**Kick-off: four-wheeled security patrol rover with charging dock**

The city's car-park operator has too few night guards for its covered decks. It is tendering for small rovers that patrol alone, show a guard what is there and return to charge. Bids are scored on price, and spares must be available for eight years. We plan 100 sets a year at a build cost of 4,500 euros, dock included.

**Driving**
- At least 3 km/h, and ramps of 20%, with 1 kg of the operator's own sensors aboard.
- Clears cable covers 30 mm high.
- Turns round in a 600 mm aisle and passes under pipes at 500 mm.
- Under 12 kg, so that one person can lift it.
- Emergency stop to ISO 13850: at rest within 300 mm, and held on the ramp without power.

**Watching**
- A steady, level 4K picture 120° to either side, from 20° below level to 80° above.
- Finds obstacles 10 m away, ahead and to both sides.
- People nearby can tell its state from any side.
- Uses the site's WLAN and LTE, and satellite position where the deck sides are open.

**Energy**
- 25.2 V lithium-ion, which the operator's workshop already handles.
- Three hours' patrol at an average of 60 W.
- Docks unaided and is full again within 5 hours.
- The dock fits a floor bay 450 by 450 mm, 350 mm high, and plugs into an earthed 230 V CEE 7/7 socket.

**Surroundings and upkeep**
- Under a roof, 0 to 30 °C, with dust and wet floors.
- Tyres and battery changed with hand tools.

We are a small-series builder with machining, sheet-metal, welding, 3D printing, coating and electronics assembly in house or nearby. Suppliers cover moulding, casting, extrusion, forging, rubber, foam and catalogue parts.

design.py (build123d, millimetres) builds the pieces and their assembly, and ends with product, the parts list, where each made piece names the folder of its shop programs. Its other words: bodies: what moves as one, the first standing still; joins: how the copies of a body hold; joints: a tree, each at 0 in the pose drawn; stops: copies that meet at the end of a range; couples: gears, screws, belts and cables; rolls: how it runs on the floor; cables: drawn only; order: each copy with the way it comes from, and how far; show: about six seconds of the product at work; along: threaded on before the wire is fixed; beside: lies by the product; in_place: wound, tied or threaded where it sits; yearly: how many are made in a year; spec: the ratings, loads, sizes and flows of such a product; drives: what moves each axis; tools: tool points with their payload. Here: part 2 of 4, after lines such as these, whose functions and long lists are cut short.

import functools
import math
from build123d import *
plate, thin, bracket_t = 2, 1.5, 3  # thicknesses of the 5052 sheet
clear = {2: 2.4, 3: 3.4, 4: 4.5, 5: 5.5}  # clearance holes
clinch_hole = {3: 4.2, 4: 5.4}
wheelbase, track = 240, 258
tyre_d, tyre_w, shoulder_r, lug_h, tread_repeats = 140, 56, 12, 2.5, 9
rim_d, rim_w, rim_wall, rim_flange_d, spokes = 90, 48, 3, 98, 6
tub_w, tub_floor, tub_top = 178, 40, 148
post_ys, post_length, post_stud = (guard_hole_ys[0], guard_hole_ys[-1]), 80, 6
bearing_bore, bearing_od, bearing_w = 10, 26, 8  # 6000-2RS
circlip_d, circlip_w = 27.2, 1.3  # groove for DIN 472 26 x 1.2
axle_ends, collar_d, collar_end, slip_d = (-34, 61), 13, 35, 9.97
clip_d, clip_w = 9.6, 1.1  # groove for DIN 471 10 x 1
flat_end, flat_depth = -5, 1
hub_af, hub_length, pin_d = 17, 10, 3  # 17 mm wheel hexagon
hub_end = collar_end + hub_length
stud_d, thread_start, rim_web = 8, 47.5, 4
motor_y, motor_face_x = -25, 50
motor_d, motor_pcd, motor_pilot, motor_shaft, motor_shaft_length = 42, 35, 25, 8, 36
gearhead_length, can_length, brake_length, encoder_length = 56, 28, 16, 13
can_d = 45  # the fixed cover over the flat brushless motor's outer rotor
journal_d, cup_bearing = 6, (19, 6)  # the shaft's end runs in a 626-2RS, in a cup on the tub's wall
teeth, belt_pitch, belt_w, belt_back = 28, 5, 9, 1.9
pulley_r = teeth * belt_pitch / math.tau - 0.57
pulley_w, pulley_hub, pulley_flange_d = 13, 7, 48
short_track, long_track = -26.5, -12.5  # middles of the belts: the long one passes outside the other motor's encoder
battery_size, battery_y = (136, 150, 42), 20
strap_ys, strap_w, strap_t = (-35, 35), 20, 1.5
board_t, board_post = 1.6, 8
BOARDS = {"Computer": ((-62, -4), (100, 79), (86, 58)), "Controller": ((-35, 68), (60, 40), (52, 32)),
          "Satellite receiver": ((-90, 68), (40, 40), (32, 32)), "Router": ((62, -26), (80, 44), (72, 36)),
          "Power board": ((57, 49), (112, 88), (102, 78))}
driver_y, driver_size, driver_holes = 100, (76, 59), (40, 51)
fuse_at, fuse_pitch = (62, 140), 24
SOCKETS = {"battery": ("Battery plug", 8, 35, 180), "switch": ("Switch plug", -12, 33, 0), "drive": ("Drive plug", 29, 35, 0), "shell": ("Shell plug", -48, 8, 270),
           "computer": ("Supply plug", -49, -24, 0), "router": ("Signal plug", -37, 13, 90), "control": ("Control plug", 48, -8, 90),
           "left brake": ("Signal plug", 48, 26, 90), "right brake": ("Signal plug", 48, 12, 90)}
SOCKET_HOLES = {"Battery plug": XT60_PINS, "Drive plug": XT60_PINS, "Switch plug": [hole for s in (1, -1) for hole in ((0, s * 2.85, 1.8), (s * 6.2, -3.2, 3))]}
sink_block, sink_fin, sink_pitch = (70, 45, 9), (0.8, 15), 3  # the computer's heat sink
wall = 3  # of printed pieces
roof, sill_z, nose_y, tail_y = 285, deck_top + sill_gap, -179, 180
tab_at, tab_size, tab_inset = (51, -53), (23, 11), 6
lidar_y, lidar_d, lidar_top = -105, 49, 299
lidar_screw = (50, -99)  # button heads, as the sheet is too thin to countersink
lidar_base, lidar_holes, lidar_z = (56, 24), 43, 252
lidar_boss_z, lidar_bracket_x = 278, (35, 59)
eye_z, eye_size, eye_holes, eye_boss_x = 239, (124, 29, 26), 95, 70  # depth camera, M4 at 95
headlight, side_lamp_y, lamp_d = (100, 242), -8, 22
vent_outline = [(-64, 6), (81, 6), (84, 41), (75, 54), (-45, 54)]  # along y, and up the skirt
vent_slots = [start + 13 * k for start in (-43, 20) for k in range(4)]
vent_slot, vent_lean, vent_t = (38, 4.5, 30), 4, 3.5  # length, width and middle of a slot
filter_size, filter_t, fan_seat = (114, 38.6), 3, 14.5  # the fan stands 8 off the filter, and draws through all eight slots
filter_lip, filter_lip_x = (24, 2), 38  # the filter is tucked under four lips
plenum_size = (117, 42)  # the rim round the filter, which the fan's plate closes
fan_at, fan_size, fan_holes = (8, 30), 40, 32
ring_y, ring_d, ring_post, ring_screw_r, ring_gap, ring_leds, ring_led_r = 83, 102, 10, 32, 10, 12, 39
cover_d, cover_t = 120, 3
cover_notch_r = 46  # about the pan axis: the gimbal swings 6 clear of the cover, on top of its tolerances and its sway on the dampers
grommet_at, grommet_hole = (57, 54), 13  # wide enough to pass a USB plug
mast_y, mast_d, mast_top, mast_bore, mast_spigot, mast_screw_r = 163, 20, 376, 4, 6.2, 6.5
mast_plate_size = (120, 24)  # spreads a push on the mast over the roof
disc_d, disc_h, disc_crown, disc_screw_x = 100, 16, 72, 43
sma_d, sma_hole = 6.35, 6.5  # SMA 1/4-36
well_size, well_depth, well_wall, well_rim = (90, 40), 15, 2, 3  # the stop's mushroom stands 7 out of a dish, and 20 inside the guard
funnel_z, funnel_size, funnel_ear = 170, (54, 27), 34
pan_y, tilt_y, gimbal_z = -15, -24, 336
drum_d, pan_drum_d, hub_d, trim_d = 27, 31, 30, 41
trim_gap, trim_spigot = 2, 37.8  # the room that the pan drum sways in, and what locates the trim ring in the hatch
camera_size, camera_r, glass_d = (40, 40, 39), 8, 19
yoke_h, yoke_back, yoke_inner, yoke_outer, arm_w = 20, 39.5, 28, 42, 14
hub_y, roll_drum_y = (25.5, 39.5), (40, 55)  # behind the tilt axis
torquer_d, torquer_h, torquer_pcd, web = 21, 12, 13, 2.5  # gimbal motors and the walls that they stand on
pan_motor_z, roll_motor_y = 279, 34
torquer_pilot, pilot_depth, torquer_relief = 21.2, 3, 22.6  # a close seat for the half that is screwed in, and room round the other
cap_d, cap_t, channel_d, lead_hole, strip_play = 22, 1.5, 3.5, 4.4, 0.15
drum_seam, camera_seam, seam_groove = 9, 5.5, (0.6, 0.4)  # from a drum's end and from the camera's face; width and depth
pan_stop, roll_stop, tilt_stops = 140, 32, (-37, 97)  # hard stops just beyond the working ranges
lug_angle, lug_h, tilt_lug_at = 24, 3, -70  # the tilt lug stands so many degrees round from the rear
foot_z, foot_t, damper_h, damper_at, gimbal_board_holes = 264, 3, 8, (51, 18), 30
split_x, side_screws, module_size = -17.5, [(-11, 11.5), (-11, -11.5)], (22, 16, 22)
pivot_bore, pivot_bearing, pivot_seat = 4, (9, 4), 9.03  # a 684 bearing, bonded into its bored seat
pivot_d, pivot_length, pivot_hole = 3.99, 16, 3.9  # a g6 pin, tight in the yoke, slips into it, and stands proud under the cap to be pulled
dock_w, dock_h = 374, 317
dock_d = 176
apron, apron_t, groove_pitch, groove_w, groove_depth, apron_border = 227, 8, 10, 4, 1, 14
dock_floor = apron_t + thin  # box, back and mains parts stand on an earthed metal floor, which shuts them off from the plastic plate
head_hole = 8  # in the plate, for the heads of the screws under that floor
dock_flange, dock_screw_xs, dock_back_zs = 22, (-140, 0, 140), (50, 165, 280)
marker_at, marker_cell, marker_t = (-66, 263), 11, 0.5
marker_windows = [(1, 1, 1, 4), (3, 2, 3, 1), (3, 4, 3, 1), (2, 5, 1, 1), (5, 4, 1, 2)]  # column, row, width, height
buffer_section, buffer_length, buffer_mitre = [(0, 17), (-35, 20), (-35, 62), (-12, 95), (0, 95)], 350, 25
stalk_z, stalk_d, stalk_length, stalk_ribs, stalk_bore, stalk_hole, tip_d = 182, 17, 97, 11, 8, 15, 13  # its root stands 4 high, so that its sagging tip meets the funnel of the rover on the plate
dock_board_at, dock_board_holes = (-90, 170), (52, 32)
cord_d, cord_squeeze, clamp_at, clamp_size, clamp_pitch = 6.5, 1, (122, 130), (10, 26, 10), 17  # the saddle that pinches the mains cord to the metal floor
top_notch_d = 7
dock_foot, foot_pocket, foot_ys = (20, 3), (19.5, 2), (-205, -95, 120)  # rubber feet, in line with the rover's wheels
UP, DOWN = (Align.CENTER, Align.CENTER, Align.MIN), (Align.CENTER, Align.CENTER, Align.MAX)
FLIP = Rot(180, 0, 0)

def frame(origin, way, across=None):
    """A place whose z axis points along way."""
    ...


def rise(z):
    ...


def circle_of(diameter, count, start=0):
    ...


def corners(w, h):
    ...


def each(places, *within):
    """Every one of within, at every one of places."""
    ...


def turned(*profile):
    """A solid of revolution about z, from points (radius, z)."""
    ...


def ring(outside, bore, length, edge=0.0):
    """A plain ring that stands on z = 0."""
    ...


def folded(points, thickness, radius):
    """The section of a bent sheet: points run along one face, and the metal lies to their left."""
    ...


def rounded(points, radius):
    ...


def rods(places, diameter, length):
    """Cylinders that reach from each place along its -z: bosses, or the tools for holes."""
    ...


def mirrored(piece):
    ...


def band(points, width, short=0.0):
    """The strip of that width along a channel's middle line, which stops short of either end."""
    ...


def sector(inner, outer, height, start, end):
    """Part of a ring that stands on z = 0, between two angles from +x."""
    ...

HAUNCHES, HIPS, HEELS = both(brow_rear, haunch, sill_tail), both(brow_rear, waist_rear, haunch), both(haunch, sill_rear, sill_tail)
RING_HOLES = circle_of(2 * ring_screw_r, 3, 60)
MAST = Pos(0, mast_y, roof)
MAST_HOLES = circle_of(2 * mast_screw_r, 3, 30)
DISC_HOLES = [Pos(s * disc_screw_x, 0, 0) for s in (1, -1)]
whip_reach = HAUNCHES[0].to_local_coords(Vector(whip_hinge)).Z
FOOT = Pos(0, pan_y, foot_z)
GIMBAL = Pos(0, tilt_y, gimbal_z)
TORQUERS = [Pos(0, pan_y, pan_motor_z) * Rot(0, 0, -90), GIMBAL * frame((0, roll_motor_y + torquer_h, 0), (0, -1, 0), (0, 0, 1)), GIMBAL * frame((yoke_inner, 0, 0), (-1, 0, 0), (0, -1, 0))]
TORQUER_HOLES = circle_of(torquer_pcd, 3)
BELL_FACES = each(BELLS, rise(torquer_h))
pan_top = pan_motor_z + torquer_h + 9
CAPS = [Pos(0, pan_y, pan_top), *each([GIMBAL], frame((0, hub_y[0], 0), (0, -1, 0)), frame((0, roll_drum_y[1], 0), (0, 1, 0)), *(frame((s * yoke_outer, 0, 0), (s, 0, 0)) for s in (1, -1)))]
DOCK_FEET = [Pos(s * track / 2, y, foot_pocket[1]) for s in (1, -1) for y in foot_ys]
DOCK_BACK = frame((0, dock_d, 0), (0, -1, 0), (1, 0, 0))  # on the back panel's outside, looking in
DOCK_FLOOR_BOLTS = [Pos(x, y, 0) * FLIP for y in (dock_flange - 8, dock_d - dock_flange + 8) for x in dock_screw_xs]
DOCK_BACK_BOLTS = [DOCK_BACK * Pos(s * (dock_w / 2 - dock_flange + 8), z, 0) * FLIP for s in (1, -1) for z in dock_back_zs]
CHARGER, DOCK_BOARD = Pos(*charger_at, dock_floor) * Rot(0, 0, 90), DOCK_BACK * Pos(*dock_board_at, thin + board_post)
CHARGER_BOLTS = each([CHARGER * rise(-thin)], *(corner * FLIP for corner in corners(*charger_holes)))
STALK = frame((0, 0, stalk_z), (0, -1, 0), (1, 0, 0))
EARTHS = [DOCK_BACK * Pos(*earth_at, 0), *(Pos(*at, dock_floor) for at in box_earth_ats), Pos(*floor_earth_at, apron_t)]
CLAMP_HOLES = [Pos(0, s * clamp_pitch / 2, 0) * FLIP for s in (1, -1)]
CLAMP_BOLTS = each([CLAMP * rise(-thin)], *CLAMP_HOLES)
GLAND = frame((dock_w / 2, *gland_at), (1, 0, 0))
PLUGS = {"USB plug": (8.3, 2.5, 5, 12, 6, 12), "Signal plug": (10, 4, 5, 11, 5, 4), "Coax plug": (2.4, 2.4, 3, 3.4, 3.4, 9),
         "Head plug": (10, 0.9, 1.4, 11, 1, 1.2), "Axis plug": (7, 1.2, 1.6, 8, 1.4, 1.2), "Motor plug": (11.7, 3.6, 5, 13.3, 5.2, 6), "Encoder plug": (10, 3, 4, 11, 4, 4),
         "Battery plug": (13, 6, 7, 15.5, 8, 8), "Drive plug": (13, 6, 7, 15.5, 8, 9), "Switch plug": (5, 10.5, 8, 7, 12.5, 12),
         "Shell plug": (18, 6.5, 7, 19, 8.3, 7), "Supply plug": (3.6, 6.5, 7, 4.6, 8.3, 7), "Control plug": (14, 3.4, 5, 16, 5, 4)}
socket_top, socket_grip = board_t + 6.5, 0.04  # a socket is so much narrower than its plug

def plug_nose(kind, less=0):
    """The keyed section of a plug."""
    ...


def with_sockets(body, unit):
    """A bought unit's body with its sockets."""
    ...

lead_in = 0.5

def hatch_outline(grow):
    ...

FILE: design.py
def make_hatch():
    with BuildPart() as hatch:
        with BuildSketch():
            add(hatch_outline(0))
            with Locations((0, lidar_y)):
                Circle(lidar_d / 2 + 1, mode=Mode.SUBTRACT)
            with Locations((0, pan_y)):
                Circle(trim_spigot / 2 + 0.3, mode=Mode.SUBTRACT)
        extrude(amount=thin)
    return hatch.part


def make_hatch_tab():
    with BuildPart() as tab:
        with BuildSketch():
            with Locations((-tab_inset, 0)):
                SlotOverall(*tab_size)
            Circle(clear[3] / 2, mode=Mode.SUBTRACT)
        extrude(amount=thin)
    return tab.part


def make_left_vent():
    bosses = each([Pos(*fan_at, -fan_seat)], *(corner * FLIP for corner in corners(fan_holes, fan_holes)))
    with BuildPart() as vent:
        extrude(rounded(vent_outline, 5), amount=-thin)
        with BuildSketch(Plane.XY.offset(-thin)):  # flange
            add(rounded(vent_outline, 5))
            offset(amount=3)
        extrude(amount=thin - vent_t)
        with BuildSketch():
            with Locations(*((u, vent_slot[2]) for u in vent_slots)):
                SlotOverall(*vent_slot[:2], rotation=90 + vent_lean)
        extrude(amount=-vent_t, mode=Mode.SUBTRACT)
        with BuildSketch(Plane.XY.offset(-vent_t)):
            with Locations(fan_at):
                RectangleRounded(*plenum_size, 4.5)
                RectangleRounded(*filter_size, 3, mode=Mode.SUBTRACT)
        extrude(amount=vent_t - fan_seat)
        with BuildSketch(Plane.XY.offset(-vent_t - filter_t)):
            with Locations(fan_at):
                with GridLocations(2 * filter_lip_x, filter_size[1] - filter_lip[1], 2, 2):
                    Rectangle(*filter_lip)
        extrude(amount=-filter_lip[1])
        add(rods(bosses, 7.5, fan_seat - vent_t + 1))
        add(rods(bosses, 4, 5.3), mode=Mode.SUBTRACT)
    return vent.part


def make_right_vent():
    return mirrored(make_left_vent())


def make_stop_well():  # its rim lies on the outside of the hood, so that a blow on the button presses it home; its ends slope, for the fingers that release it
    length, width = well_size
    with BuildPart() as well:
        with BuildSketch():
            SlotOverall(length + 2 * well_rim, width + 2 * well_rim)
        extrude(amount=thin)
        chamfer(well.faces().sort_by(Axis.Z)[-1].edges(), 0.6)
        with BuildSketch():
            SlotOverall(length, width)
        extrude(amount=-thin)
        with BuildSketch(Plane.XY.offset(-thin)):
            SlotOverall(length, width)
        with BuildSketch(Plane.XY.offset(-well_depth - wall)):
            SlotOverall(length - 2 * well_depth, width - 2 * well_wall)
        loft()
        with BuildSketch(Plane.XY.offset(thin)):
            SlotOverall(length - 2 * well_wall, width - 2 * well_wall)
        with BuildSketch(Plane.XY.offset(-well_depth)):
            SlotOverall(length - 2 * well_depth - 2 * well_wall, width - 4 * well_wall)
        loft(mode=Mode.SUBTRACT)
        Hole(16.3 / 2)
    return well.part


def make_vent_filter():
    with BuildPart() as pad:
        with BuildSketch():
            RectangleRounded(*filter_size, 3)
            with GridLocations(fan_holes, fan_holes, 2, 2):
                Circle(3.9, mode=Mode.SUBTRACT)
        extrude(amount=filter_t)
    return pad.part


def make_fan_plate():
    with BuildPart() as lid:
        with BuildSketch():
            RectangleRounded(*plenum_size, 4.5)
            Circle(fan_size / 2 - 1.5, mode=Mode.SUBTRACT)
            with GridLocations(fan_holes, fan_holes, 2, 2):
                Circle(clear[3] / 2, mode=Mode.SUBTRACT)
        extrude(amount=thin)
    return lid.part


def make_lidar_bracket():
    inner, outer = lidar_bracket_x
    height = lidar_boss_z - lidar_z - thin
    with BuildPart() as bracket:
        with BuildSketch(Plane.XZ):
            add(folded([(-outer, height), (-inner, height), (-inner, 0), (inner, 0), (inner, height), (outer, height)], thin, thin))
        extrude(amount=lidar_base[0] / 2, both=True)
        fillet(bracket.edges().filter_by(Axis.Z).filter_by(lambda e: abs(e.center().X) > outer - 0.1), 5)
        with Locations(*corners(lidar_holes, lidar_holes)):
            Hole(clear[3] / 2)
        with Locations(*((s * lidar_screw[0], lidar_screw[1] - lidar_y) for s in (1, -1))):
            Hole(clinch_hole[3] / 2)
    return bracket.part


def make_camera_bracket():
    with BuildPart() as bracket:
        with BuildSketch():
            RectangleRounded(2 * eye_boss_x + 14, 22, 4)
            with GridLocations(2 * eye_boss_x, 0, 2, 1):
                Circle(clear[3] / 2, mode=Mode.SUBTRACT)
            with GridLocations(eye_holes, 0, 2, 1):
                Circle(clear[4] / 2, mode=Mode.SUBTRACT)
            with GridLocations(40, 0, 2, 1):
                RectangleRounded(16, 10, 2, mode=Mode.SUBTRACT)
        extrude(amount=plate)
    return bracket.part


def make_ring_board():
    with BuildPart() as board:
        Cylinder(ring_d / 2, board_t, align=UP)
        with Locations(*RING_HOLES):
            Hole(3.2 / 2)
    return board.part


def make_ring_cover():
    with BuildPart() as cover:
        with BuildSketch() as outline:
            Circle(cover_d / 2)
            with Locations((0, pan_y - ring_y)):
                Circle(cover_notch_r, mode=Mode.SUBTRACT)
            fillet(outline.vertices().group_by(Axis.Y)[0], 3)
        extrude(amount=cover_t)
        with Locations(*RING_HOLES):
            Hole(clear[3] / 2)
    return cover.part


def make_power_board():
    _, size, holes = BOARDS["Power board"]
    with BuildPart() as board:
        with BuildSketch():
            RectangleRounded(*size, 3)
            with GridLocations(*holes, 2, 2):
                Circle(3.2 / 2, mode=Mode.SUBTRACT)
            for plug, x, y, turn in SOCKETS.values():
                for u, v, d in SOCKET_HOLES.get(plug, ()):
                    with Locations(Pos(x, y, 0) * Rot(0, 0, turn) * Pos(u, v, 0)):
                        Circle(d / 2, mode=Mode.SUBTRACT)
        extrude(amount=board_t)
    return board.part


def make_mast():
    height, spigot = mast_top - MAST.position.Z, thin + bracket_t + 1  # the spigot is the lead's bush
    with BuildPart() as mast:
        with BuildSketch(Plane.XZ):
            Polygon((mast_bore / 2, -spigot), (mast_spigot / 2 - 0.3, -spigot), (mast_spigot / 2, 1 - spigot), (mast_spigot / 2, 0), (mast_d / 2 - lead_in, 0), (mast_d / 2, lead_in), (mast_d / 2, height - 10), (mast_d / 2 + 6, height - 4), (26, height - 3), (26, height),
                    (mast_d / 2 - wall, height), (mast_d / 2 - wall, 14), (mast_bore / 2, 10), align=None)
        revolve(axis=Axis.Z)
        with BuildSketch(Plane.XY.offset(height)):  # the bar that carries the disc
            SlotCenterToCenter(2 * disc_screw_x, 10)
            Circle(mast_d / 2, mode=Mode.SUBTRACT)
        extrude(amount=-7)
        add(rods(each([rise(height)], *DISC_HOLES) + each(MAST_HOLES, FLIP), 4, 7.5), mode=Mode.SUBTRACT)
    return mast.part


def make_mast_plate():
    with BuildPart() as doubler:
        with BuildSketch():
            RectangleRounded(*mast_plate_size, 6)
            Circle(mast_spigot / 2 + 0.2, mode=Mode.SUBTRACT)
            with Locations(*MAST_HOLES):
                Circle(clear[3] / 2, mode=Mode.SUBTRACT)
        extrude(amount=bracket_t)
    return doubler.part


funnel_depth, funnel_floor, throat_d, throat_length = 54, 3, stalk_d + 0.6, 14  # so deep that the plug seats as the rear tyres meet the dock's buffer


def make_charge_funnel():
    mouth, throat_z = thin + 9, throat_length - funnel_depth
    with BuildPart() as funnel:
        with BuildSketch():
            SlotOverall(*funnel_size)
        extrude(amount=-mouth)
        with BuildSketch(Plane.XY.offset(-mouth)):
            SlotOverall(*funnel_size)
        with BuildSketch(Plane.XY.offset(throat_z)):
            SlotOverall(throat_d + 2 * wall, throat_d + 2 * wall - 1)
        loft()
        with BuildSketch(Plane.XY.offset(throat_z)):
            SlotOverall(throat_d + 2 * wall, throat_d + 2 * wall - 1)
        extrude(amount=-throat_length - funnel_floor)
        with BuildSketch(Plane.XY.offset(-thin)):
            SlotCenterToCenter(2 * funnel_ear, 10)
        extrude(amount=-9)
        add(rods([Pos(s * funnel_ear, 0, -thin) for s in (1, -1)], 4, 7.5), mode=Mode.SUBTRACT)
        with BuildSketch():
            SlotOverall(funnel_size[0] - 4, funnel_size[1] - 3)
        with BuildSketch(Plane.XY.offset(throat_z - 1)):
            SlotOverall(throat_d - 0.2, throat_d - 0.4)
        loft(mode=Mode.SUBTRACT)
        add(rods([Location()], throat_d, funnel_depth), mode=Mode.SUBTRACT)
        Hole(12.3 / 2)
    return funnel.part


# ------------------------------------------------------------------ gimbal


def stator_wall(base):
    """The holes through the wall that carries a gimbal motor's base: for screws, and a keyhole that passes the leads and their plugs."""
    keyhole = Solid.make_box(torquer_pcd / 2 + 1.5, 3, web, Plane((-torquer_pcd / 2 - 1.5, -1.5, -web)))
    return rods([base], lead_hole, web) + rods(each([base], *TORQUER_HOLES), clear[2], web) + [keyhole.moved(base)]


def motor_pocket(face):
    """The pilot for the half of a gimbal motor that is screwed to face, and the running room beyond it."""
    return rods([face], torquer_pilot, pilot_depth) + rods([face * rise(-pilot_depth)], torquer_relief, torquer_h - pilot_depth)


def bell_wall(face):
    """The pocket for a gimbal motor's bell, and the holes through the wall that it is screwed to."""
    return motor_pocket(face) + rods([face * rise(web)], lead_hole, web) + rods(each([face * rise(web)], *TORQUER_HOLES), clear[2], web)


def chamber(cap, depth):
    """The room for screw heads and leads under a cap, and the cap's seat."""
    return rods([cap], cap_d - 2, depth) + rods([cap], cap_d + 0.4, cap_t)


def make_gimbal_foot():
    home, height = FOOT.inverse(), pan_motor_z - foot_z
    with BuildPart() as foot:
        with BuildSketch():
            RectangleRounded(2 * damper_at[0] + 12, 2 * damper_at[1] + 12, 6)
            with GridLocations(2 * damper_at[0], 2 * damper_at[1], 2, 2):
                Circle(clear[3] / 2, mode=Mode.SUBTRACT)
            with GridLocations(68, 0, 2, 1):
                RectangleRounded(20, 26, 5, mode=Mode.SUBTRACT)
        extrude(amount=foot_t)
        Cylinder(pan_drum_d / 2, height, align=UP)
        # the stator's pilot, and behind it the block that stops the arm's lug
        block = 180 - pan_stop - lug_angle / 2
        add([rise(height) * ring(torquer_pilot + 2.8, torquer_pilot, 2), rise(height) * sector(torquer_relief / 2, pan_drum_d / 2, lug_h + 0.4, 90 - block, 90 + block)])
        add(rods(corners(gimbal_board_holes, gimbal_board_holes), 8, 8))
        Cylinder(cap_d / 2 - 0.5, height - web, align=UP, mode=Mode.SUBTRACT)
        add(stator_wall(home * TORQUERS[0]) + rods(each([rise(-8)], *(c * FLIP for c in corners(gimbal_board_holes, gimbal_board_holes))), 4, 7.5), mode=Mode.SUBTRACT)
    return foot.part


def make_gimbal_ring():
    with BuildPart() as trim:
        with BuildSketch(Plane.XZ) as section:
            Polygon((pan_drum_d / 2 + trim_gap, -thin), (trim_spigot / 2, -thin), (trim_spigot / 2, 0), (trim_d / 2, 0), (trim_d / 2, 3), (pan_drum_d / 2 + trim_gap, 3), align=None)
            fillet(section.vertices().group_by(Axis.Y)[-1], 1)
        revolve(axis=Axis.Z)
    return trim.part


def drum(diameter, length, seam_at=None):
    """A motor drum that reaches from z = 0 down, with a rounded end, and a seam round it."""
    with BuildPart() as part:
        Cylinder(diameter / 2, length, align=DOWN)
        fillet(part.edges().sort_by(Axis.Z)[-1], 1.5)
        if seam_at:
            add(rise(-seam_at) * ring(diameter, diameter - 2 * seam_groove[1], seam_groove[0]), mode=Mode.SUBTRACT)
    return part.part


# The middle line of the channels in arm and yoke, about the crossing of the roll and tilt axes
ARM_WAY = [(0, 13, -40), (0, 26, -40), (0, 40, -27), (0, 51, -15), (0, 51, -5)]
YOKE_WAY = [(4, 29.5, 0), (6, 29.5, 0), (22, 33.5, 0), (33.5, 23, 0), (34, 5, 0)]
# On the faces that carry the roll and tilt lugs, with z toward the piece that turns and x through the lug's middle
ROLL_LUG = frame((0, roll_drum_y[0], 0), (0, -1, 0), (0, 0, -1))
TILT_LUG = frame((-yoke_inner, 0, 0), (1, 0, 0), (0, 1, 0)) * Rot(0, 0, tilt_lug_at)
tilt_lug_r = 9


def arm_channel(play=0.0):
    """The arm's channel lies open to the right, from chamber to chamber, so that the leads are laid in with their plugs on."""
    return band([p[1:] for p in ARM_WAY], channel_d - 2 * play, play)


def yoke_channel(play=0.0):
    """The yoke's lies open below, and runs midway between the front face and the roll motor's pocket."""
    return band([p[:2] for p in YOKE_WAY], channel_d - 2 * play, play)


@functools.cache
def arm_body():
    home = GIMBAL.inverse()
    top, pan_drum_h = pan_top - gimbal_z, pan_top - roof + 2
    with BuildPart() as arm:
        with BuildSketch(Plane.YZ) as side:
            Polygon((20, top - 9), (29, top - 9), (roll_drum_y[1] - 1, -18.5), (roll_drum_y[1] - 1, -8), (roll_drum_y[0] + 1, -8), (roll_drum_y[0] + 1, -19.5), (23, top), (20, top), align=None)
            fillet([v for v in side.vertices() if 21 < v.X and v.Y < -10], 4)
        extrude(amount=arm_w / 2, both=True)
        add([home * CAPS[0] * drum(pan_drum_d, pan_drum_h), home * CAPS[2] * drum(drum_d, roll_drum_y[1] - roll_drum_y[0], drum_seam)])
        # the pan and roll lugs
        add([home * CAPS[0] * rise(-pan_drum_h - lug_h) * sector(torquer_pilot / 2 + 2, pan_drum_d / 2, lug_h, -90 - lug_angle / 2, -90 + lug_angle / 2),
             ROLL_LUG * sector(torquer_relief / 2 + 0.1, drum_d / 2 - 0.1, lug_h, -lug_angle / 2, lug_angle / 2)])
        add(bell_wall(home * BELL_FACES[0]) + motor_pocket(home * TORQUERS[1] * FLIP) + stator_wall(home * TORQUERS[1]), mode=Mode.SUBTRACT)
        add(chamber(home * CAPS[0], 9 - web) + chamber(home * CAPS[2], roll_drum_y[1] - roll_motor_y - torquer_h - web), mode=Mode.SUBTRACT)
    return arm.part


@functools.cache
def yoke_body():
    home = GIMBAL.inverse()
    outer, inner = [(yoke_inner + 10, 0), (yoke_inner + 10, 26), (25, yoke_back)], [(21, hub_y[0] + 2), (yoke_inner + 1, 19.5), (yoke_inner + 1, 0)]
    with BuildPart() as yoke:
        with BuildSketch():
            Polygon(*outer, (0, yoke_back), (0, hub_y[0] + 2), *inner, align=None)
            mirror(about=Plane.YZ)
        extrude(amount=yoke_h / 2, both=True)
        chamfer(yoke.faces().filter_by(Axis.Z).edges(), 1.2)
        add([home * CAPS[1] * drum(hub_d, hub_y[1] - hub_y[0]), *(home * cap * drum(drum_d, yoke_outer - yoke_inner, drum_seam) for cap in CAPS[3:])])
        # the tilt lug, and the notch that the arm's roll lug runs in
        add(TILT_LUG * sector(tilt_lug_r, drum_d / 2, lug_h, -lug_angle / 2, lug_angle / 2))
        add(ROLL_LUG * sector(torquer_d / 2, hub_d, lug_h + 0.5, -roll_stop - lug_angle / 2, roll_stop + lug_angle / 2), mode=Mode.SUBTRACT)
        add(bell_wall(home * BELL_FACES[1]) + stator_wall(home * TORQUERS[2]), mode=Mode.SUBTRACT)
        add(chamber(home * CAPS[1], roll_motor_y - web - hub_y[0]) + chamber(home * CAPS[3], yoke_outer - yoke_inner - web) + chamber(home * CAPS[4], 6)
            + rods([home * CAPS[4]], pivot_hole, yoke_outer - yoke_inner), mode=Mode.SUBTRACT)
    return yoke.part


def make_gimbal_arm():
    with BuildPart() as arm:
        add(arm_body())
        extrude(Plane.YZ.offset(channel_d / 2) * arm_channel(), amount=pan_drum_d, dir=(-1, 0, 0), mode=Mode.SUBTRACT)
    return arm.part


def make_gimbal_yoke():
    with BuildPart() as yoke:
        add(yoke_body())
        extrude(rise(channel_d / 2) * yoke_channel(), amount=hub_d, dir=(0, 0, -1), mode=Mode.SUBTRACT)
    return yoke.part


def make_arm_strip():  # closes the channel flush
    with BuildPart() as strip:
        add(arm_body())
        extrude(Plane.YZ.offset(-channel_d / 2) * arm_channel(strip_play), amount=pan_drum_d, dir=(-1, 0, 0), mode=Mode.INTERSECT)
    return strip.part


def make_yoke_strip():  # closes the channel flush
    with BuildPart() as strip:
        add(yoke_body())
        extrude(rise(-channel_d / 2) * yoke_channel(strip_play), amount=hub_d, dir=(0, 0, -1), mode=Mode.INTERSECT)
        add(chamber(GIMBAL.inverse() * CAPS[1], hub_y[1] - hub_y[0]), mode=Mode.SUBTRACT)
    return strip.part


def make_gimbal_cap():
    with BuildPart() as cap:
        Cylinder(cap_d / 2, cap_t, align=DOWN)
        chamfer(cap.edges().sort_by(Axis.Z)[-1], 0.4)
    return cap.part


boss_x = yoke_inner - 0.8


@functools.cache
def camera_skin():
    w, length, h = camera_size
    with BuildPart() as skin:
        with BuildSketch(Plane.XZ):
            RectangleRounded(w, h, camera_r)
        extrude(amount=length / 2, both=True)
        fillet(skin.faces().sort_by(Axis.Y)[-1].edges(), 7.5)
        fillet(skin.faces().sort_by(Axis.Y)[0].edges(), 2)
        Cylinder(drum_d / 2 - 0.5, 2 * boss_x, rotation=(0, 90, 0))
        with BuildSketch(Plane.XZ.offset(length / 2 - camera_seam)):
            RectangleRounded(w + 2, h + 2, camera_r)
            RectangleRounded(w - 2 * seam_groove[1], h - 2 * seam_groove[1], camera_r - seam_groove[1], mode=Mode.SUBTRACT)
        extrude(amount=seam_groove[0], mode=Mode.SUBTRACT)
        with BuildSketch(Plane.XZ.offset(length / 2)):
            RectangleRounded(w - 7, h - 7, 11)
        with BuildSketch(Plane.XZ.offset(length / 2 - 3.5)):
            RectangleRounded(glass_d + 2, glass_d + 2, glass_d / 2)
        loft(mode=Mode.SUBTRACT)
    return skin.part


GLASS = frame((0, 3.5 - camera_size[1] / 2, 0), (0, -1, 0), (1, 0, 0))
SIDE_SEATS = [frame((-camera_size[0] / 2, y, z), (-1, 0, 0)) for y, z in side_screws]
module_y = -3  # the front of the camera module's body


def make_camera_body():
    home, (w, length, h) = GIMBAL.inverse(), module_size
    with BuildPart() as body:
        add(camera_skin())
        split(bisect_by=Plane.YZ.offset(split_x), keep=Keep.TOP)
        with Locations((w / 2, module_y - 0.2, 0)):
            Box(camera_size[0], length + 0.4, h + 0.4, align=(Align.MAX, Align.MIN, Align.CENTER), mode=Mode.SUBTRACT)
        with Locations((8, module_y, 0)):
            Box(camera_size[0], 11.5, 16, align=(Align.MAX, Align.MAX, Align.CENTER), mode=Mode.SUBTRACT)
        add(rods([GLASS], glass_d + 0.4, 1) + rods([GLASS], 16.4, 3) + rods([home * BELL_FACES[2] * rise(web) * FLIP], 18, camera_size[0]) + rods(SIDE_SEATS, 1.7, 10.5), mode=Mode.SUBTRACT)
        add(bell_wall(home * BELL_FACES[2]), mode=Mode.SUBTRACT)
    return body.part


def make_camera_side():
    w, length, h = module_size
    with BuildPart() as side:
        add(camera_skin())
        split(bisect_by=Plane.YZ.offset(split_x), keep=Keep.BOTTOM)
        with Locations((-w / 2, module_y + 0.1, 0)):  # the spigot that locates it and holds the module
            Box(-split_x - w / 2, length - 0.2, h - 0.2, align=(Align.MAX, Align.MIN, Align.CENTER))
        seat = frame((-boss_x, 0, 0), (-1, 0, 0))
        add(rods([seat], pivot_seat, pivot_bearing[1]) + rods([seat], 7, pivot_bearing[1] + 1.5) + rods(SIDE_SEATS, clear[2], 3), mode=Mode.SUBTRACT)
        # the notch that the yoke's tilt lug runs in
        add(TILT_LUG * sector(tilt_lug_r - 0.6, drum_d, lug_h + 0.6, tilt_stops[0] - lug_angle / 2, tilt_stops[1] + lug_angle / 2), mode=Mode.SUBTRACT)
    return side.part


# ------------------------------------------------------------------ dock


def make_dock_box():
    half, back, bend = dock_w / 2, dock_d - thin, 2 * thin
    with BuildPart() as box:
        with BuildSketch(Plane.XY.offset(dock_floor + bend)):
            add(folded([(dock_flange - half, back), (-half, back), (-half, 0), (half, 0), (half, back), (half - dock_flange, back)], thin, thin))
        extrude(amount=dock_h - dock_floor - 2 * bend)
        with BuildSketch(Plane.YZ):
            add(folded([(dock_d, dock_h), (0, dock_h), (0, dock_floor), (dock_flange, dock_floor)], thin, thin))
        extrude(amount=half - bend, both=True)
        # the sides reach down to the floor and up to the top, and the top laps over them
        with Locations(*((s * (half - thin / 2), back / 2, dock_floor) for s in (1, -1))):
            Box(thin, back - 2 * bend, dock_h - dock_floor - thin - 0.2, align=UP)
        with Locations((0, (dock_d + bend) / 2, dock_h)):
            Box(dock_w, dock_d - bend, thin, align=DOWN)
        add(rods([STALK], stalk_hole, thin) + rods(each(EARTHS[1:3], rise(thin)), 4, thin) + rods([Pos(0, dock_d, dock_h)], top_notch_d, thin) + rods([GLAND], 12.3, thin)
            + rods(DOCK_BACK_BOLTS, clinch_hole[4], 2 * thin) + rods(DOCK_FLOOR_BOLTS[:3], clinch_hole[4], dock_floor + thin), mode=Mode.SUBTRACT)
    return box.part


def make_dock_back():
    bend, top = 2 * thin, dock_h - thin - 0.6
    with BuildPart() as back:
        with BuildSketch(Plane.YZ):
            add(folded([(dock_d - dock_flange, dock_floor), (dock_d, dock_floor), (dock_d, top)], thin, thin))
        extrude(amount=dock_w / 2 - dock_flange - 3, both=True)
        with Locations((0, dock_d - thin / 2, top)):
            Box(dock_w - bend, thin, top - dock_floor - bend, align=DOWN)
        with BuildSketch(Plane(DOCK_BACK)):
            with Locations((0, 50), (0, 270)):
                with GridLocations(12, 0, 13, 1):
                    SlotOverall(36, 3, rotation=90)
        extrude(amount=thin, mode=Mode.SUBTRACT)
        add(rods(DOCK_BACK_BOLTS, clear[4], thin) + rods(DOCK_FLOOR_BOLTS[3:], clinch_hole[4], dock_floor + thin)
            + rods(each([DOCK_BOARD], *corners(*dock_board_holes)), 3.2, thin + board_post) + rods([EARTHS[0] * rise(thin)], 4, thin), mode=Mode.SUBTRACT)
    return back.part


def make_dock_floor():
    with BuildPart() as floor:
        with BuildSketch(Plane.XY.offset(apron_t)):
            with Locations((0, dock_d / 2)):
                RectangleRounded(dock_w, dock_d, thin)
        extrude(amount=thin)
        for d, places in ((clear[4], DOCK_FLOOR_BOLTS), (clear[3], CHARGER_BOLTS + CLAMP_BOLTS), (4, EARTHS[3:])):
            with Locations(*places):
                Hole(d / 2)
    return floor.part


def grooves():
    """The two ends of each of the floor plate's diagonal grooves."""
    x1, y0, y1 = dock_w / 2 - apron_border, apron_border - apron, -apron_border
    step = groove_pitch * math.sqrt(2)
    sums = [(y0 + y1) / 2 + step * k for k in range(-18, 19)]
    return [((max(-x1, s - y1), s - max(-x1, s - y1)), (min(x1, s - y0), s - min(x1, s - y0))) for s in sums]


apron_chamfer, sink_d = 3, 9


def make_dock_plate():
    with BuildPart() as floor:
        with Locations((0, (dock_d - apron) / 2, 0)):
            Box(dock_w, dock_d + apron, apron_t, align=UP)
        chamfer(floor.edges().filter_by(Axis.X).group_by(Axis.Y)[0].sort_by(Axis.Z)[-1], apron_chamfer)
        with BuildSketch(Plane.XY.offset(apron_t)):
            for a, b in grooves():
                SlotCenterPoint((Vector(a) + Vector(b)) / 2, b, groove_w)
        extrude(amount=-groove_depth, mode=Mode.SUBTRACT)
        add(rods(DOCK_FEET, *foot_pocket), mode=Mode.SUBTRACT)
        with Locations(*DOCK_FLOOR_BOLTS):
            CounterSinkHole(clear[4] / 2, sink_d / 2, apron_t, 90)
        with Locations(*CHARGER_BOLTS, *CLAMP_BOLTS):
            Hole(head_hole / 2)
    return floor.part


def make_dock_marker():
    """A black film whose windows show the white box: the pattern that the rear camera steers by."""
    with BuildPart() as marker:
        with BuildSketch() as film:
            Rectangle(7 * marker_cell, 7 * marker_cell)
            for column, row, w, h in marker_windows:
                with Locations(((column + w / 2 - 3.5) * marker_cell, (3.5 - row - h / 2) * marker_cell)):
                    Rectangle(w * marker_cell - 0.8, h * marker_cell - 0.8, mode=Mode.SUBTRACT)
        extrude(amount=marker_t)
    return marker.part


def make_dock_buffer():  # a length of foam profile, mitred at both ends
    with BuildPart() as buffer:
        with BuildSketch(Plane.YZ):
            Polygon(*buffer_section, align=None)
        extrude(amount=dock_w / 2, both=True)
        for s in (1, -1):
            split(bisect_by=Plane((s * buffer_length / 2, 0, 0), z_dir=(s, -math.tan(math.radians(buffer_mitre)), 0)), keep=Keep.BOTTOM)
    return buffer.part


tip_length, stalk_root, stalk_flange_d = 12, 4, 18
tip_groove = [(tip_d / 2 - 0.2, -4), (tip_d / 2 - 0.8, -4.6), (tip_d / 2 - 0.8, -7), (tip_d / 2 - 0.2, -7.6)]  # the stalk's bead sits in it
STALK_BORE = [(tip_d / 2 - 0.2, stalk_length), *((r, stalk_length + z) for r, z in tip_groove), (tip_d / 2 - 0.2, stalk_length - tip_length), (stalk_bore / 2, stalk_length - tip_length)]


def make_plug_stalk():
    """A ribbed stalk of hard silicone, 80 Shore A, that bends and gives as the rover backs onto the plug."""
    r, first, last = stalk_d / 2, 5, stalk_length - tip_length - 2
    pitch = (last - first) / stalk_ribs
    with BuildPart() as stalk:
        with BuildSketch(Plane.XZ):
            with BuildLine():
                Polyline((r - 1.2, last), (r, last + 1.5), (r, stalk_length - 1.5), (r - 1, stalk_length), *STALK_BORE,
                         (stalk_bore / 2, -thin - stalk_root), (stalk_hole / 2 - 0.5, -thin - stalk_root), (stalk_flange_d / 2, -thin - 1), (stalk_flange_d / 2, -thin), (stalk_hole / 2, -thin), (stalk_hole / 2, 0), (r + 1, 0), (r + 1, 3), (r - 1.2, first))
                for k in range(stalk_ribs):
                    ThreePointArc((r - 1.2, first + k * pitch), (r, first + (k + 0.5) * pitch), (r - 1.2, first + (k + 1) * pitch))
            make_face()
        revolve(axis=Axis.Z)
    return stalk.part


# ------------------------------------------------------------------ standard parts


def keyed(body, top, af, depth):
    """A screw with its hexagon socket."""
    with BuildPart() as screw:
        add(body)
        with BuildSketch(Plane.XY.offset(top)):
            RegularPolygon(af / 2, 6, major_radius=False)
        extrude(amount=-depth, mode=Mode.SUBTRACT)
    return screw.part


def shank(d, length):
    return [(0, -length), (0.39 * d, -length), (d / 2, 0.12 * d - length)]


@functools.cache
def button_screw(d, length):  # ISO 7380
    head, h, key = {3: (5.7, 1.65, 2), 4: (7.6, 2.2, 2.5), 5: (9.5, 2.75, 3)}[d]
    return keyed(turned(*shank(d, length), (d / 2, 0), (head / 2, 0), (head / 2, 0.15 * h), (0.45 * head, 0.4 * h), (0.33 * head, 0.8 * h), (0.22 * head, h), (0, h)), h, key, 0.6 * h)


@functools.cache
def cap_screw(d, length):  # ISO 4762
    head, key = {2: (3.8, 1.5), 3: (5.5, 2.5), 4: (7, 3)}[d]
    return keyed(turned(*shank(d, length), (d / 2, 0), (head / 2, 0), (head / 2, 0.9 * d), (head / 2 - 0.1 * d, d), (0, d)), d, key, 0.55 * d)


@functools.cache
def sunk_screw(d, length):  # ISO 10642
    return keyed(turned(*shank(d, length), (d / 2, -0.62 * d), (1.12 * d, 0), (0, 0)), 0, {3: 2, 4: 2.5}[d], 0.44 * d)


@functools.cache
def set_screw(d, length):  # ISO 4026
    return keyed(turned(*shank(d, length), (d / 2, 0), (0, 0)), 0, d / 2, 0.39 * length)


def nut(d, af, h, collar=0.0):
    with BuildPart() as part:
        with BuildSketch():
            RegularPolygon(af / 2, 6, major_radius=False)
        extrude(amount=h)
        add(turned((0, 0), (af / 2, 0), (0.58 * af, 0.06 * af), (0.58 * af, h - 0.06 * af), (af / 2, h), (0, h)), mode=Mode.INTERSECT)
        if collar:
            with Locations((0, 0, h)):
                Cone(0.47 * af, 0.4 * af, collar, align=UP)
        Hole(d / 2)
    return part.part


def hex_screw(d, length, af, h):  # ISO 4017
    with BuildPart() as screw:
        add(nut(d, af, h))
        add(turned(*shank(d, length), (d / 2, h), (0, h)))
    return screw.part


@functools.cache
def clinch_nut(d):
    body, h = {3: (6.3, 1.5), 4: (7.9, 2)}[d]
    return turned((d / 2, -0.9), (clinch_hole[d] / 2, -0.9), (clinch_hole[d] / 2, 0), (body / 2, 0), (body / 2, h), (d / 2, h))


@functools.cache
def insert(d, length):
    return turned((d / 2, -length), (d / 2 + 0.5, -length), (d / 2 + 0.5, 0), (d / 2, 0))


def dowel(d, length):  # ISO 2338
    return turned((0, 0), (0.4 * d, 0), (d / 2, 0.1 * d), (d / 2, length - 0.1 * d), (0.4 * d, length), (0, length))


def outer_ring(outside, inside, width):
    return turned((inside / 2, 0), (outside / 2 - 0.3, 0), (outside / 2, 0.3), (outside / 2, width - 0.3), (outside / 2 - 0.3, width), (inside / 2, width))


def make_axle_clip():  # DIN 471 10 x 1: it is spread and goes on over the shaft's end
    with BuildPart() as clip:
        with BuildSketch():
            with Locations((-0.4, 0)):
                Circle(clip_d / 2 + 1.4)
            with Locations((6.2, 1.9), (6.2, -1.9)):
                Circle(1.3)
                Circle(0.6, mode=Mode.SUBTRACT)
            Circle(clip_d / 2, mode=Mode.SUBTRACT)
            Rectangle(9, 1, align=(Align.MIN, Align.CENTER), mode=Mode.SUBTRACT)
        extrude(amount=1)
    return clip.part


def make_circlip():  # DIN 472 26 x 1.2
    with BuildPart() as clip:
        with BuildSketch():
            Circle(circlip_d / 2)
            with Locations((0.4, 0)):
                Circle(11.2, mode=Mode.SUBTRACT)
            with Locations((11.4, 4), (11.4, -4)):
                Circle(1.4)
            with Locations((12, 0)):
                Rectangle(6, 5.6, mode=Mode.SUBTRACT)
        extrude(amount=1.2)
    return clip.part


def o_ring(bore, cord):
    with BuildPart() as seal:
        Torus((bore + cord) / 2, cord / 2)
    return seal.part


def make_v_ring():
    bore, lip = collar_d - 0.7, -0.4  # stretched onto the collar, with its lip pressed on the housing
    return turned((bore / 2, 2.2), (bore / 2, 5.1), (8.8, 5.1), (8.8, 2.6), (7.9, 2.2), (9.8, 0.1), (9.8, lip), (9, lip))


def make_guard_post():
    with BuildPart() as post:
        with BuildSketch():
            RegularPolygon(4, 6, major_radius=False)
        extrude(amount=post_length)
        Cylinder(2, post_stud, align=DOWN)
        add(rods([rise(post_length)], 4, 10), mode=Mode.SUBTRACT)
    return post.part

def cable_clip(bore, drop, pad):
    with BuildPart() as clip:
        with BuildSketch(Plane.XZ):
            Rectangle(pad, 1, align=(Align.CENTER, Align.MAX))
            Rectangle(2.4, drop - bore / 2, align=(Align.CENTER, Align.MAX))
            with Locations((0, -drop)):
                Circle(bore / 2 + 1)
                Circle(bore / 2, mode=Mode.SUBTRACT)
                Rectangle(bore, 2.4, align=(Align.MIN, Align.CENTER), mode=Mode.SUBTRACT)
        extrude(amount=pad / 2, both=True)
    return clip.part


def make_cord_clamp():
    with BuildPart() as saddle:
        Box(*clamp_size, align=UP)
        fillet(saddle.edges().filter_by(Axis.Z), 3)
        with BuildSketch(Plane.YZ):
            RectangleRounded(cord_d + 1, 2 * (cord_d - cord_squeeze), 3)
        extrude(amount=clamp_size[0], both=True, mode=Mode.SUBTRACT)
        add(rods(CLAMP_HOLES, 3, clamp_size[2]), mode=Mode.SUBTRACT)
    return saddle.part


def make_grommet():
    r = grommet_hole / 2
    return turned((1.1, -thin - 3), (r - 1, -thin - 3), (r + 0.5, -thin), (r, -thin), (r, 0), (r + 1.5, 0), (r + 1, 1.2), (1.1, 1.2))


def make_cord_grip():
    return turned((3.25, -thin - 5), (5.6, -thin - 5), (6.7, -thin), (6.1, -thin), (6.1, 0), (7.5, 0), (7.5, 2), (5.2, 2.5), (4.2, 14), (3.25, 14))


def make_plug(kind):
    _, _, depth, w, t, length = PLUGS[kind]
    with BuildPart() as plug:
        extrude(plug_nose(kind), amount=-depth)
        with BuildSketch():
            RectangleRounded(w, t, min(w, t) / 3)
        extrude(amount=length)
    return plug.part


def make_socket(kind):  # on the power board
    w, t, depth = PLUGS[kind][:3]
    with BuildPart() as socket:
        Box(w + 2.4, t + 2.4, depth + 2, align=DOWN)
        extrude(plug_nose(kind, socket_grip), amount=-depth, mode=Mode.SUBTRACT)
    return socket.part


# ------------------------------------------------------------------ bought units


wheel_middle = (track - tub_w) / 2


def make_rim():
    r, half, web_z = rim_d / 2, rim_w / 2, hub_end - wheel_middle
    with BuildPart() as rim:
        with BuildSketch(Plane.XZ):
            Polygon((r - rim_wall, -half), (rim_flange_d / 2, -half), (rim_flange_d / 2, 2 - half), (r, 2 - half), (r, half - 2), (rim_flange_d / 2, half - 2), (rim_flange_d / 2, half),
                    (r - rim_wall, half), (r - rim_wall, web_z + 12), (14, web_z + 7), (13, web_z + rim_web), (stud_d / 2 + 0.2, web_z + rim_web), (stud_d / 2 + 0.2, web_z), (0.5, web_z), (0.5, web_z - 8),
                    (14, web_z - 8), (16, web_z), (r - rim_wall, web_z + 5), align=None)
        revolve(axis=Axis.Z)
        with BuildSketch(Plane.XY.offset(web_z)):
            RegularPolygon(hub_af / 2 + 0.15, 6, major_radius=False, rotation=30)
        extrude(amount=-8, mode=Mode.SUBTRACT)
        with Locations((0, 0, web_z - 8)):
            Cone(hub_af / 2 + 1.8, hub_af / 2, 1, align=UP, mode=Mode.SUBTRACT)
        with BuildSketch():
            with PolarLocations(0, spokes):
                add(rounded([(18, -4), (38, -15), (38, 15), (18, 4)], 3))
        extrude(amount=half, both=True, mode=Mode.SUBTRACT)
    return rim.part


def tyre_body(radius, half):
    shoulder = [(radius - shoulder_r * (1 - math.sin(a)), half - shoulder_r * (1 - math.cos(a))) for a in map(math.radians, range(0, 91, 18))]
    side = [(rim_d / 2, rim_w / 2 - 2), (rim_flange_d / 2, rim_w / 2 - 2), (rim_flange_d / 2, rim_w / 2), (rim_flange_d / 2 + 3, half), *shoulder]
    return turned(*side, *((r, -z) for r, z in reversed(side)))


def make_tyre():
    """Each repeat of the tread: a horseshoe round a bar, a notched block between two studs, and two lugs on each shoulder."""
    step, root = 360 / tread_repeats, tyre_d / 2 - 13
    horseshoe = [(-8, -13), (5, -13), (11, -7), (11, 7), (5, 13), (-8, 13), (-8, 8.5), (3, 8.5), (6, 5), (6, -5), (3, -8.5), (-8, -8.5)]
    bar = [(-10, -5.5), (2, -5.5), (2, 5.5), (-10, 5.5), (-10, 3), (-5, 3), (-5, -3), (-10, -3)]
    block = [(-7, -7), (2, -7), (6, -3), (6, 3), (2, 7), (-7, 7), (-7, 3), (-2, 3), (-2, -3), (-7, -3)]
    studs = [[(-6, s * 9.5), (4, s * 9.5), (6, s * 14), (-4, s * 14)] for s in (1, -1)]
    shoulders = [[(-5, s * 16.5), (4, s * 16.5), (8, s * 21), (8, s * 30), (-8, s * 30), (-8, s * 20)] for s in (1, -1)]
    with BuildPart() as repeat:
        for angle, outlines in ((0, [horseshoe, bar]), (step / 2, [block, *studs]), (step / 4, shoulders), (3 * step / 4, shoulders)):
            with BuildSketch(Plane(Rot(0, 0, angle) * Location(Plane.YZ.offset(root)))):
                for outline in outlines:
                    Polygon(*outline, align=None)
            extrude(amount=tyre_d / 2 - root + 1)
        add(tyre_body(tyre_d / 2, tyre_w / 2), mode=Mode.INTERSECT)
    with BuildPart() as tyre:
        add(tyre_body(tyre_d / 2 - lug_h, tyre_w / 2 - 1.2))
        add([lug.rotate(Axis.Z, step * k) for k in range(tread_repeats) for lug in repeat.solids()])
        add(make_tyre_foam(), mode=Mode.SUBTRACT)
    return tyre.part


def make_tyre_foam():
    side = [(rim_d / 2, rim_w / 2 - 6), (rim_d / 2 + 6, rim_w / 2 - 6), (rim_d / 2 + 9, tyre_w / 2 - 5), (tyre_d / 2 - 12, tyre_w / 2 - 5), (tyre_d / 2 - 5.5, tyre_w / 2 - 12)]
    return turned(*side, *((r, -z) for r, z in reversed(side)))


def pulley_teeth():
    with BuildSketch() as section:
        Circle(pulley_r)
        with PolarLocations(pulley_r - 0.6, teeth, 9):
            Circle(1.6, mode=Mode.SUBTRACT)
    return section.sketch


def d_bore(diameter):
    """A pulley's bore, whose flat takes the torque from the shaft's."""
    with BuildSketch() as section:
        Circle(diameter / 2)
        with Locations((diameter / 2 - flat_depth + 0.03, 0)):
            Rectangle(2, diameter, align=(Align.MIN, Align.CENTER), mode=Mode.SUBTRACT)
    return section.sketch


def make_wheel_pulley():
    with BuildPart() as pulley:
        extrude(pulley_teeth(), amount=pulley_w / 2 - 1, both=True)
        with Locations((0, 0, pulley_w / 2 - 0.5), (0, 0, 0.5 - pulley_w / 2)):
            Cylinder(pulley_flange_d / 2, 1)
        with Locations((0, 0, pulley_w / 2)):
            Cylinder(11, pulley_hub, align=UP)
        extrude(d_bore(bearing_bore), amount=pulley_w + pulley_hub, both=True, mode=Mode.SUBTRACT)
        add(rods([PULLEY_SCREW * rise(1)], 4, 8), mode=Mode.SUBTRACT)
    return pulley.part


PULLEY_SCREW = frame((bearing_bore / 2 - flat_depth + 6, 0, (pulley_w + pulley_hub) / 2), (1, 0, 0))
MOTOR_PULLEY_SCREW = frame((motor_shaft / 2 - flat_depth + 8, 0, 0), (1, 0, 0))
motor_pulley_z = tub_w / 2 - motor_face_x + (short_track + long_track) / 2


def make_motor_pulley():
    with BuildPart() as pulley:
        extrude(pulley_teeth(), amount=(long_track - short_track + belt_w) / 2 + 1, both=True)
        extrude(d_bore(motor_shaft), amount=motor_shaft_length, both=True, mode=Mode.SUBTRACT)
        add(rods([MOTOR_PULLEY_SCREW * rise(11)], 4, 20), mode=Mode.SUBTRACT)
    return pulley.part


def belt(span):  # from the motor at the origin to a wheel at +x
    with BuildPart() as part:
        with BuildSketch():
            with Locations((span / 2, 0)):
                SlotCenterToCenter(span, 2 * (pulley_r + belt_back))
                SlotCenterToCenter(span, 2 * pulley_r, mode=Mode.SUBTRACT)
                with GridLocations(belt_pitch, 2 * pulley_r - 0.4, int((span - 22) / belt_pitch) + 1, 2):
                    Circle(1.5)
        extrude(amount=belt_w / 2, both=True)
    return part.part


def make_gearmotor():  # face: 25 pilot and four M4 on 35
    r, end = motor_d / 2, -gearhead_length - can_length
    with BuildPart() as motor:
        add(turned((motor_shaft / 2 + 0.03, 2), (motor_pilot / 2, 2), (motor_pilot / 2, 0), (r - 0.5, 0), (r, -0.5), (r, 1 - gearhead_length), (r - 1, 1 - gearhead_length), (r - 1, -gearhead_length),
                   (can_d / 2, -gearhead_length), (can_d / 2, end + 1), (can_d / 2 - 1, end), (0, end), (0, -16), (motor_shaft / 2 + 0.03, -16)))
        add(rods(circle_of(motor_pcd, 4, 45), 4, 8), mode=Mode.SUBTRACT)
    return with_sockets(motor.part, "Gearmotor")


def make_brake():  # on the motor's rear shaft
    start = -gearhead_length - can_length
    return with_sockets(turned((0, start), (19, start), (19, start - brake_length), (0, start - brake_length)), "Brake")


def make_encoder():
    start = -gearhead_length - can_length - brake_length
    return with_sockets(turned((0, start), (20, start), (20, start - encoder_length + 1), (19, start - encoder_length), (0, start - encoder_length)), "Encoder")


def make_motor_shaft():
    r, end = journal_d / 2, tub_w / 2 + cup_bearing[1] - motor_face_x
    with BuildPart() as shaft:
        add(turned((0, -16), (motor_shaft / 2, -16), (motor_shaft / 2, motor_shaft_length - lead_in), (motor_shaft / 2 - lead_in, motor_shaft_length), (r, motor_shaft_length), (r, end - lead_in), (r - lead_in, end), (0, end)))
        with Locations((motor_shaft / 2 - flat_depth, 0, 6)):
            Box(2, motor_shaft, motor_shaft_length - 6, align=(Align.MIN, Align.CENTER, Align.MIN), mode=Mode.SUBTRACT)
    return shaft.part


def make_battery():
    with BuildPart() as pack:
        Box(*battery_size, align=UP)
        fillet(pack.edges(), 3)
    return with_sockets(pack.part, "Battery")


def make_battery_strap():
    w, h = battery_size[0], battery_size[2] + plate
    with BuildPart() as strap:
        with BuildSketch(Plane.XZ):
            with Locations((0, h / 2)):
                RectangleRounded(w + 2 * strap_t, h + 2 * strap_t, 1 + strap_t)
                RectangleRounded(w, h, 1, mode=Mode.SUBTRACT)
        extrude(amount=strap_w / 2, both=True)
    return strap.part


def module(unit, size, holes, blocks):
    """A bought board with its sockets; blocks: x, y, width, length and height of what stands on it."""
    with BuildPart() as board:
        with BuildSketch():
            RectangleRounded(*size, 2)
            with GridLocations(*holes, 2, 2):
                Circle(1.6, mode=Mode.SUBTRACT)
        extrude(amount=board_t)
        for x, y, *block in blocks:
            with Locations((x, y, board_t)):
                Box(*block, align=UP)
    return with_sockets(board.part, unit)


def make_computer():
    fins = [(x, 0, sink_fin[0], sink_block[1], sink_block[2] + sink_fin[1]) for x in range(-30, 31, sink_pitch)]
    return module("Computer", *BOARDS["Computer"][1:], [(0, 0, *sink_block), *fins])


def make_controller():
    return module("Controller", *BOARDS["Controller"][1:], [(-6, 0, 12, 12, 1.5), (10, 0, 4, 4, 1), (20, 0, 5, 8, 2)])


def make_satellite_receiver():
    return module("Satellite receiver", *BOARDS["Satellite receiver"][1:], [(0, 0, 22, 17, 2.4)])


def make_router():
    return module("Router", *BOARDS["Router"][1:], [(-16, -3, 26, 14, 3), (20, -3, 24, 16, 4)])


def make_motor_driver():
    sinks = [(s * 25.5, 0, 3, driver_size[1], 15) for s in (1, -1)] + [(s * 32, y, 12, 1.5, 15) for s in (1, -1) for y in range(-28, 29, 7)]
    return module("Motor driver", driver_size, driver_holes, [*sinks, (-10, -20, 9, 9, 12), (10, -20, 9, 9, 12)])


def make_gimbal_board():
    return module("Gimbal board", (38, 38), (gimbal_board_holes, gimbal_board_holes), [(0, 13, 8, 8, 1), (0, -13.5, 14, 9, 5)])


def make_dock_board():
    return module("Dock board", (60, 40), dock_board_holes, [(-10, 8, 19, 15, 15), (12, 8, 10, 10, 1.5)])


def make_fuse_holder():  # for a mini blade fuse
    with BuildPart() as holder:
        Box(40, 14, 16, align=UP)
        with Locations((0, 11, 0)):
            Box(fuse_pitch + 10, 10, 2.5, align=UP)
            with GridLocations(fuse_pitch, 0, 2, 1):
                Hole(clear[3] / 2)
        with Locations((0, 0, 16)):
            Box(11, 3.8 - socket_grip, 9, align=DOWN, mode=Mode.SUBTRACT)
    return holder.part


def make_fuse():
    with BuildPart() as fuse:
        Box(11, 3.8, 16, align=UP)
    return fuse.part


def make_fan():
    with BuildPart() as fan:
        with BuildSketch():
            RectangleRounded(fan_size, fan_size, 3)
            Circle(fan_size / 2 - 1.5, mode=Mode.SUBTRACT)
            Circle(9)
            with PolarLocations(13.5, 7):
                Rectangle(13, 2.5, rotation=25)
            with GridLocations(fan_holes, fan_holes, 2, 2):
                Circle(clear[3] / 2, mode=Mode.SUBTRACT)
        extrude(amount=10)
    return fan.part


lamp_stud = 18


def make_lamp():
    return turned((0, -lamp_stud), (5, -lamp_stud), (5, 1.2), (7.1, 1.2), (7.1, 0), (lamp_d / 2, 0), (lamp_d / 2, 1.6), (lamp_d / 2 - 1, 2.6), (9, 2.6), (9, 1.8), (0, 1.8))


def make_lamp_lens():
    with BuildPart() as lens:
        with BuildSketch(Plane.XZ):
            with BuildLine():
                Polyline((0, 3.8), (0, 1.8), (9, 1.8), (9, 2.6))
                RadiusArc((9, 2.6), (0, 3.8), -35)
            make_face()
        revolve(axis=Axis.Z)
    return lens.part


eye_lenses = [(-50, 14, 14), (-18, 27, 19), (26, 14, 14), (48, 12, 12)]  # x, width and height


def make_depth_camera():
    with BuildPart() as camera:
        with BuildSketch():
            SlotOverall(*eye_size[:2])
        extrude(amount=-eye_size[2])
        chamfer(camera.faces().sort_by(Axis.Z)[-1].edges(), 0.8)
        with BuildSketch():
            for x, w, h in eye_lenses:
                with Locations((x, 0)):
                    SlotOverall(w, h) if w > h else Circle(w / 2)
        extrude(amount=-2.5, mode=Mode.SUBTRACT)
        add(rods([Pos(s * eye_holes / 2, 0, -eye_size[2]) * FLIP for s in (1, -1)], 4, 6), mode=Mode.SUBTRACT)
    return with_sockets(camera.part, "Depth camera")


def make_depth_lens():
    return turned((0, 0), (4.5, 0), (4.5, 1.6), (3.4, 1.6), (3.4, 1.1), (2, 1.8), (0, 2))


def make_lidar_base():
    with BuildPart() as base:
        with BuildSketch():
            RectangleRounded(lidar_base[0], lidar_base[0], 6)
        extrude(amount=lidar_base[1])
        add(rods([rise(lidar_base[1])], 10.06, 10) + rods(each(corners(lidar_holes, lidar_holes), FLIP), 3, 6), mode=Mode.SUBTRACT)
    return with_sockets(base.part, "Lidar base")


def make_lidar_head():
    top = lidar_top - lidar_z - thin - lidar_base[1]
    with BuildPart() as head:
        add(turned((0, -10), (5, -10), (5, 0.5), (lidar_d / 2, 0.5), (lidar_d / 2, top), (0, top)))
        fillet(head.edges().sort_by(Axis.Z)[-1], 1.2)
        with Locations(*(frame((x, -lidar_d / 2, top - 7), (0, -1, 0)) for x in (-5, 5))):
            Cylinder(3.2, 1.5, align=DOWN, mode=Mode.SUBTRACT)
    return head.part


disc_seat = 6


def make_disc():
    with BuildPart() as disc:
        add(turned((0, 0), (disc_d / 2 - 2, 0), (disc_d / 2, 2), (disc_d / 2, disc_h - 6.5), (disc_d / 2 - 1.5, disc_h - 5), (disc_crown / 2 + 1, disc_h - 1), (disc_crown / 2, disc_h), (0, disc_h)))
        with BuildSketch(Plane.XY.offset(disc_seat)):
            with GridLocations(disc_d, 0, 2, 1):
                SlotCenterToCenter(disc_d - 2 * disc_screw_x, 10)
        extrude(amount=disc_h, mode=Mode.SUBTRACT)
        with BuildSketch(Plane.XY.offset(disc_h - 5)):  # the arrow that points ahead
            Polygon((-8, 1 - disc_crown / 2), (0, -disc_crown / 2 - 9), (8, 1 - disc_crown / 2), align=None)
        extrude(amount=4.4)
        with Locations(*DISC_HOLES):
            Hole(clear[3] / 2)
    return disc.part


sma_length, sma_nut_h = 10, 3


def make_aerial_socket():  # SMA bulkhead jack
    with BuildPart() as jack:
        Cylinder(sma_d / 2, sma_length, align=UP)
        with BuildSketch():
            RegularPolygon(4, 6, major_radius=False)
        extrude(amount=-2)
        Cylinder(2, 9, align=DOWN)
    return jack.part


def make_whip():
    hinge, lean = whip_reach - sma_nut_h, HAUNCHES[0].z_dir.Z
    with BuildPart() as whip:
        add(turned((sma_d / 2, 0), (6.5, 0), (6.5, 13), (5.8, 13.5), (6.5, 14), (6.5, hinge), (0, hinge), (0, 6), (sma_d / 2, 6)))
        add(frame((0, 0, hinge), (math.sqrt(1 - lean ** 2), 0, lean)) * turned((0, -8), (7, -8), (8, -7), (8, 100), (8.8, 128), (7.5, 145), (5, 172),
                                                                              (4.4, 228), (3.8, 228.6), (4.4, 229.2), (4.2, 243), (3, 246), (0, 246.5)))  # a seam parts the tip's cap from the rod
        with Locations((0, 0, hinge)):
            Cylinder(2, 17.5, rotation=(90, 0, 0))
    return whip.part


def make_stub_antenna():
    return turned((sma_d / 2, 0), (5.5, 0), (5.5, 3), (6.8, 3.5), (6.2, 48), (4.5, 50), (0, 50), (0, 6), (sma_d / 2, 6))


def make_stop_button():
    return turned((0, -30), (7, -30), (7, -14), (8, -14), (8, 0), (11, 0), (11, 5), (7, 5), (7, 11), (15, 11), (15, 17), (10, 21), (0, 22))


def make_main_switch():
    return turned((0, -30), (8.5, -30), (8.5, -14), (9.5, -14), (9.5, 0), (11, 0), (11, 1), (10, 2), (8, 2), (8, 1.4), (7.5, 1.4), (7.5, 2.5), (0, 2.5))


def make_rear_camera():
    return turned((0, -20), (8, -20), (8, 0), (11, 0), (11, 3), (8, 7), (5.5, 7), (5.5, 6), (3, 7.5), (0, 8))


def make_charge_socket():
    return turned((0, -12), (6, -12), (6, 0), (7.5, 0), (7.5, 2), (4, 2), (4, 1.5), (1.8, 1.5), (1.8, 2), (0, 2))
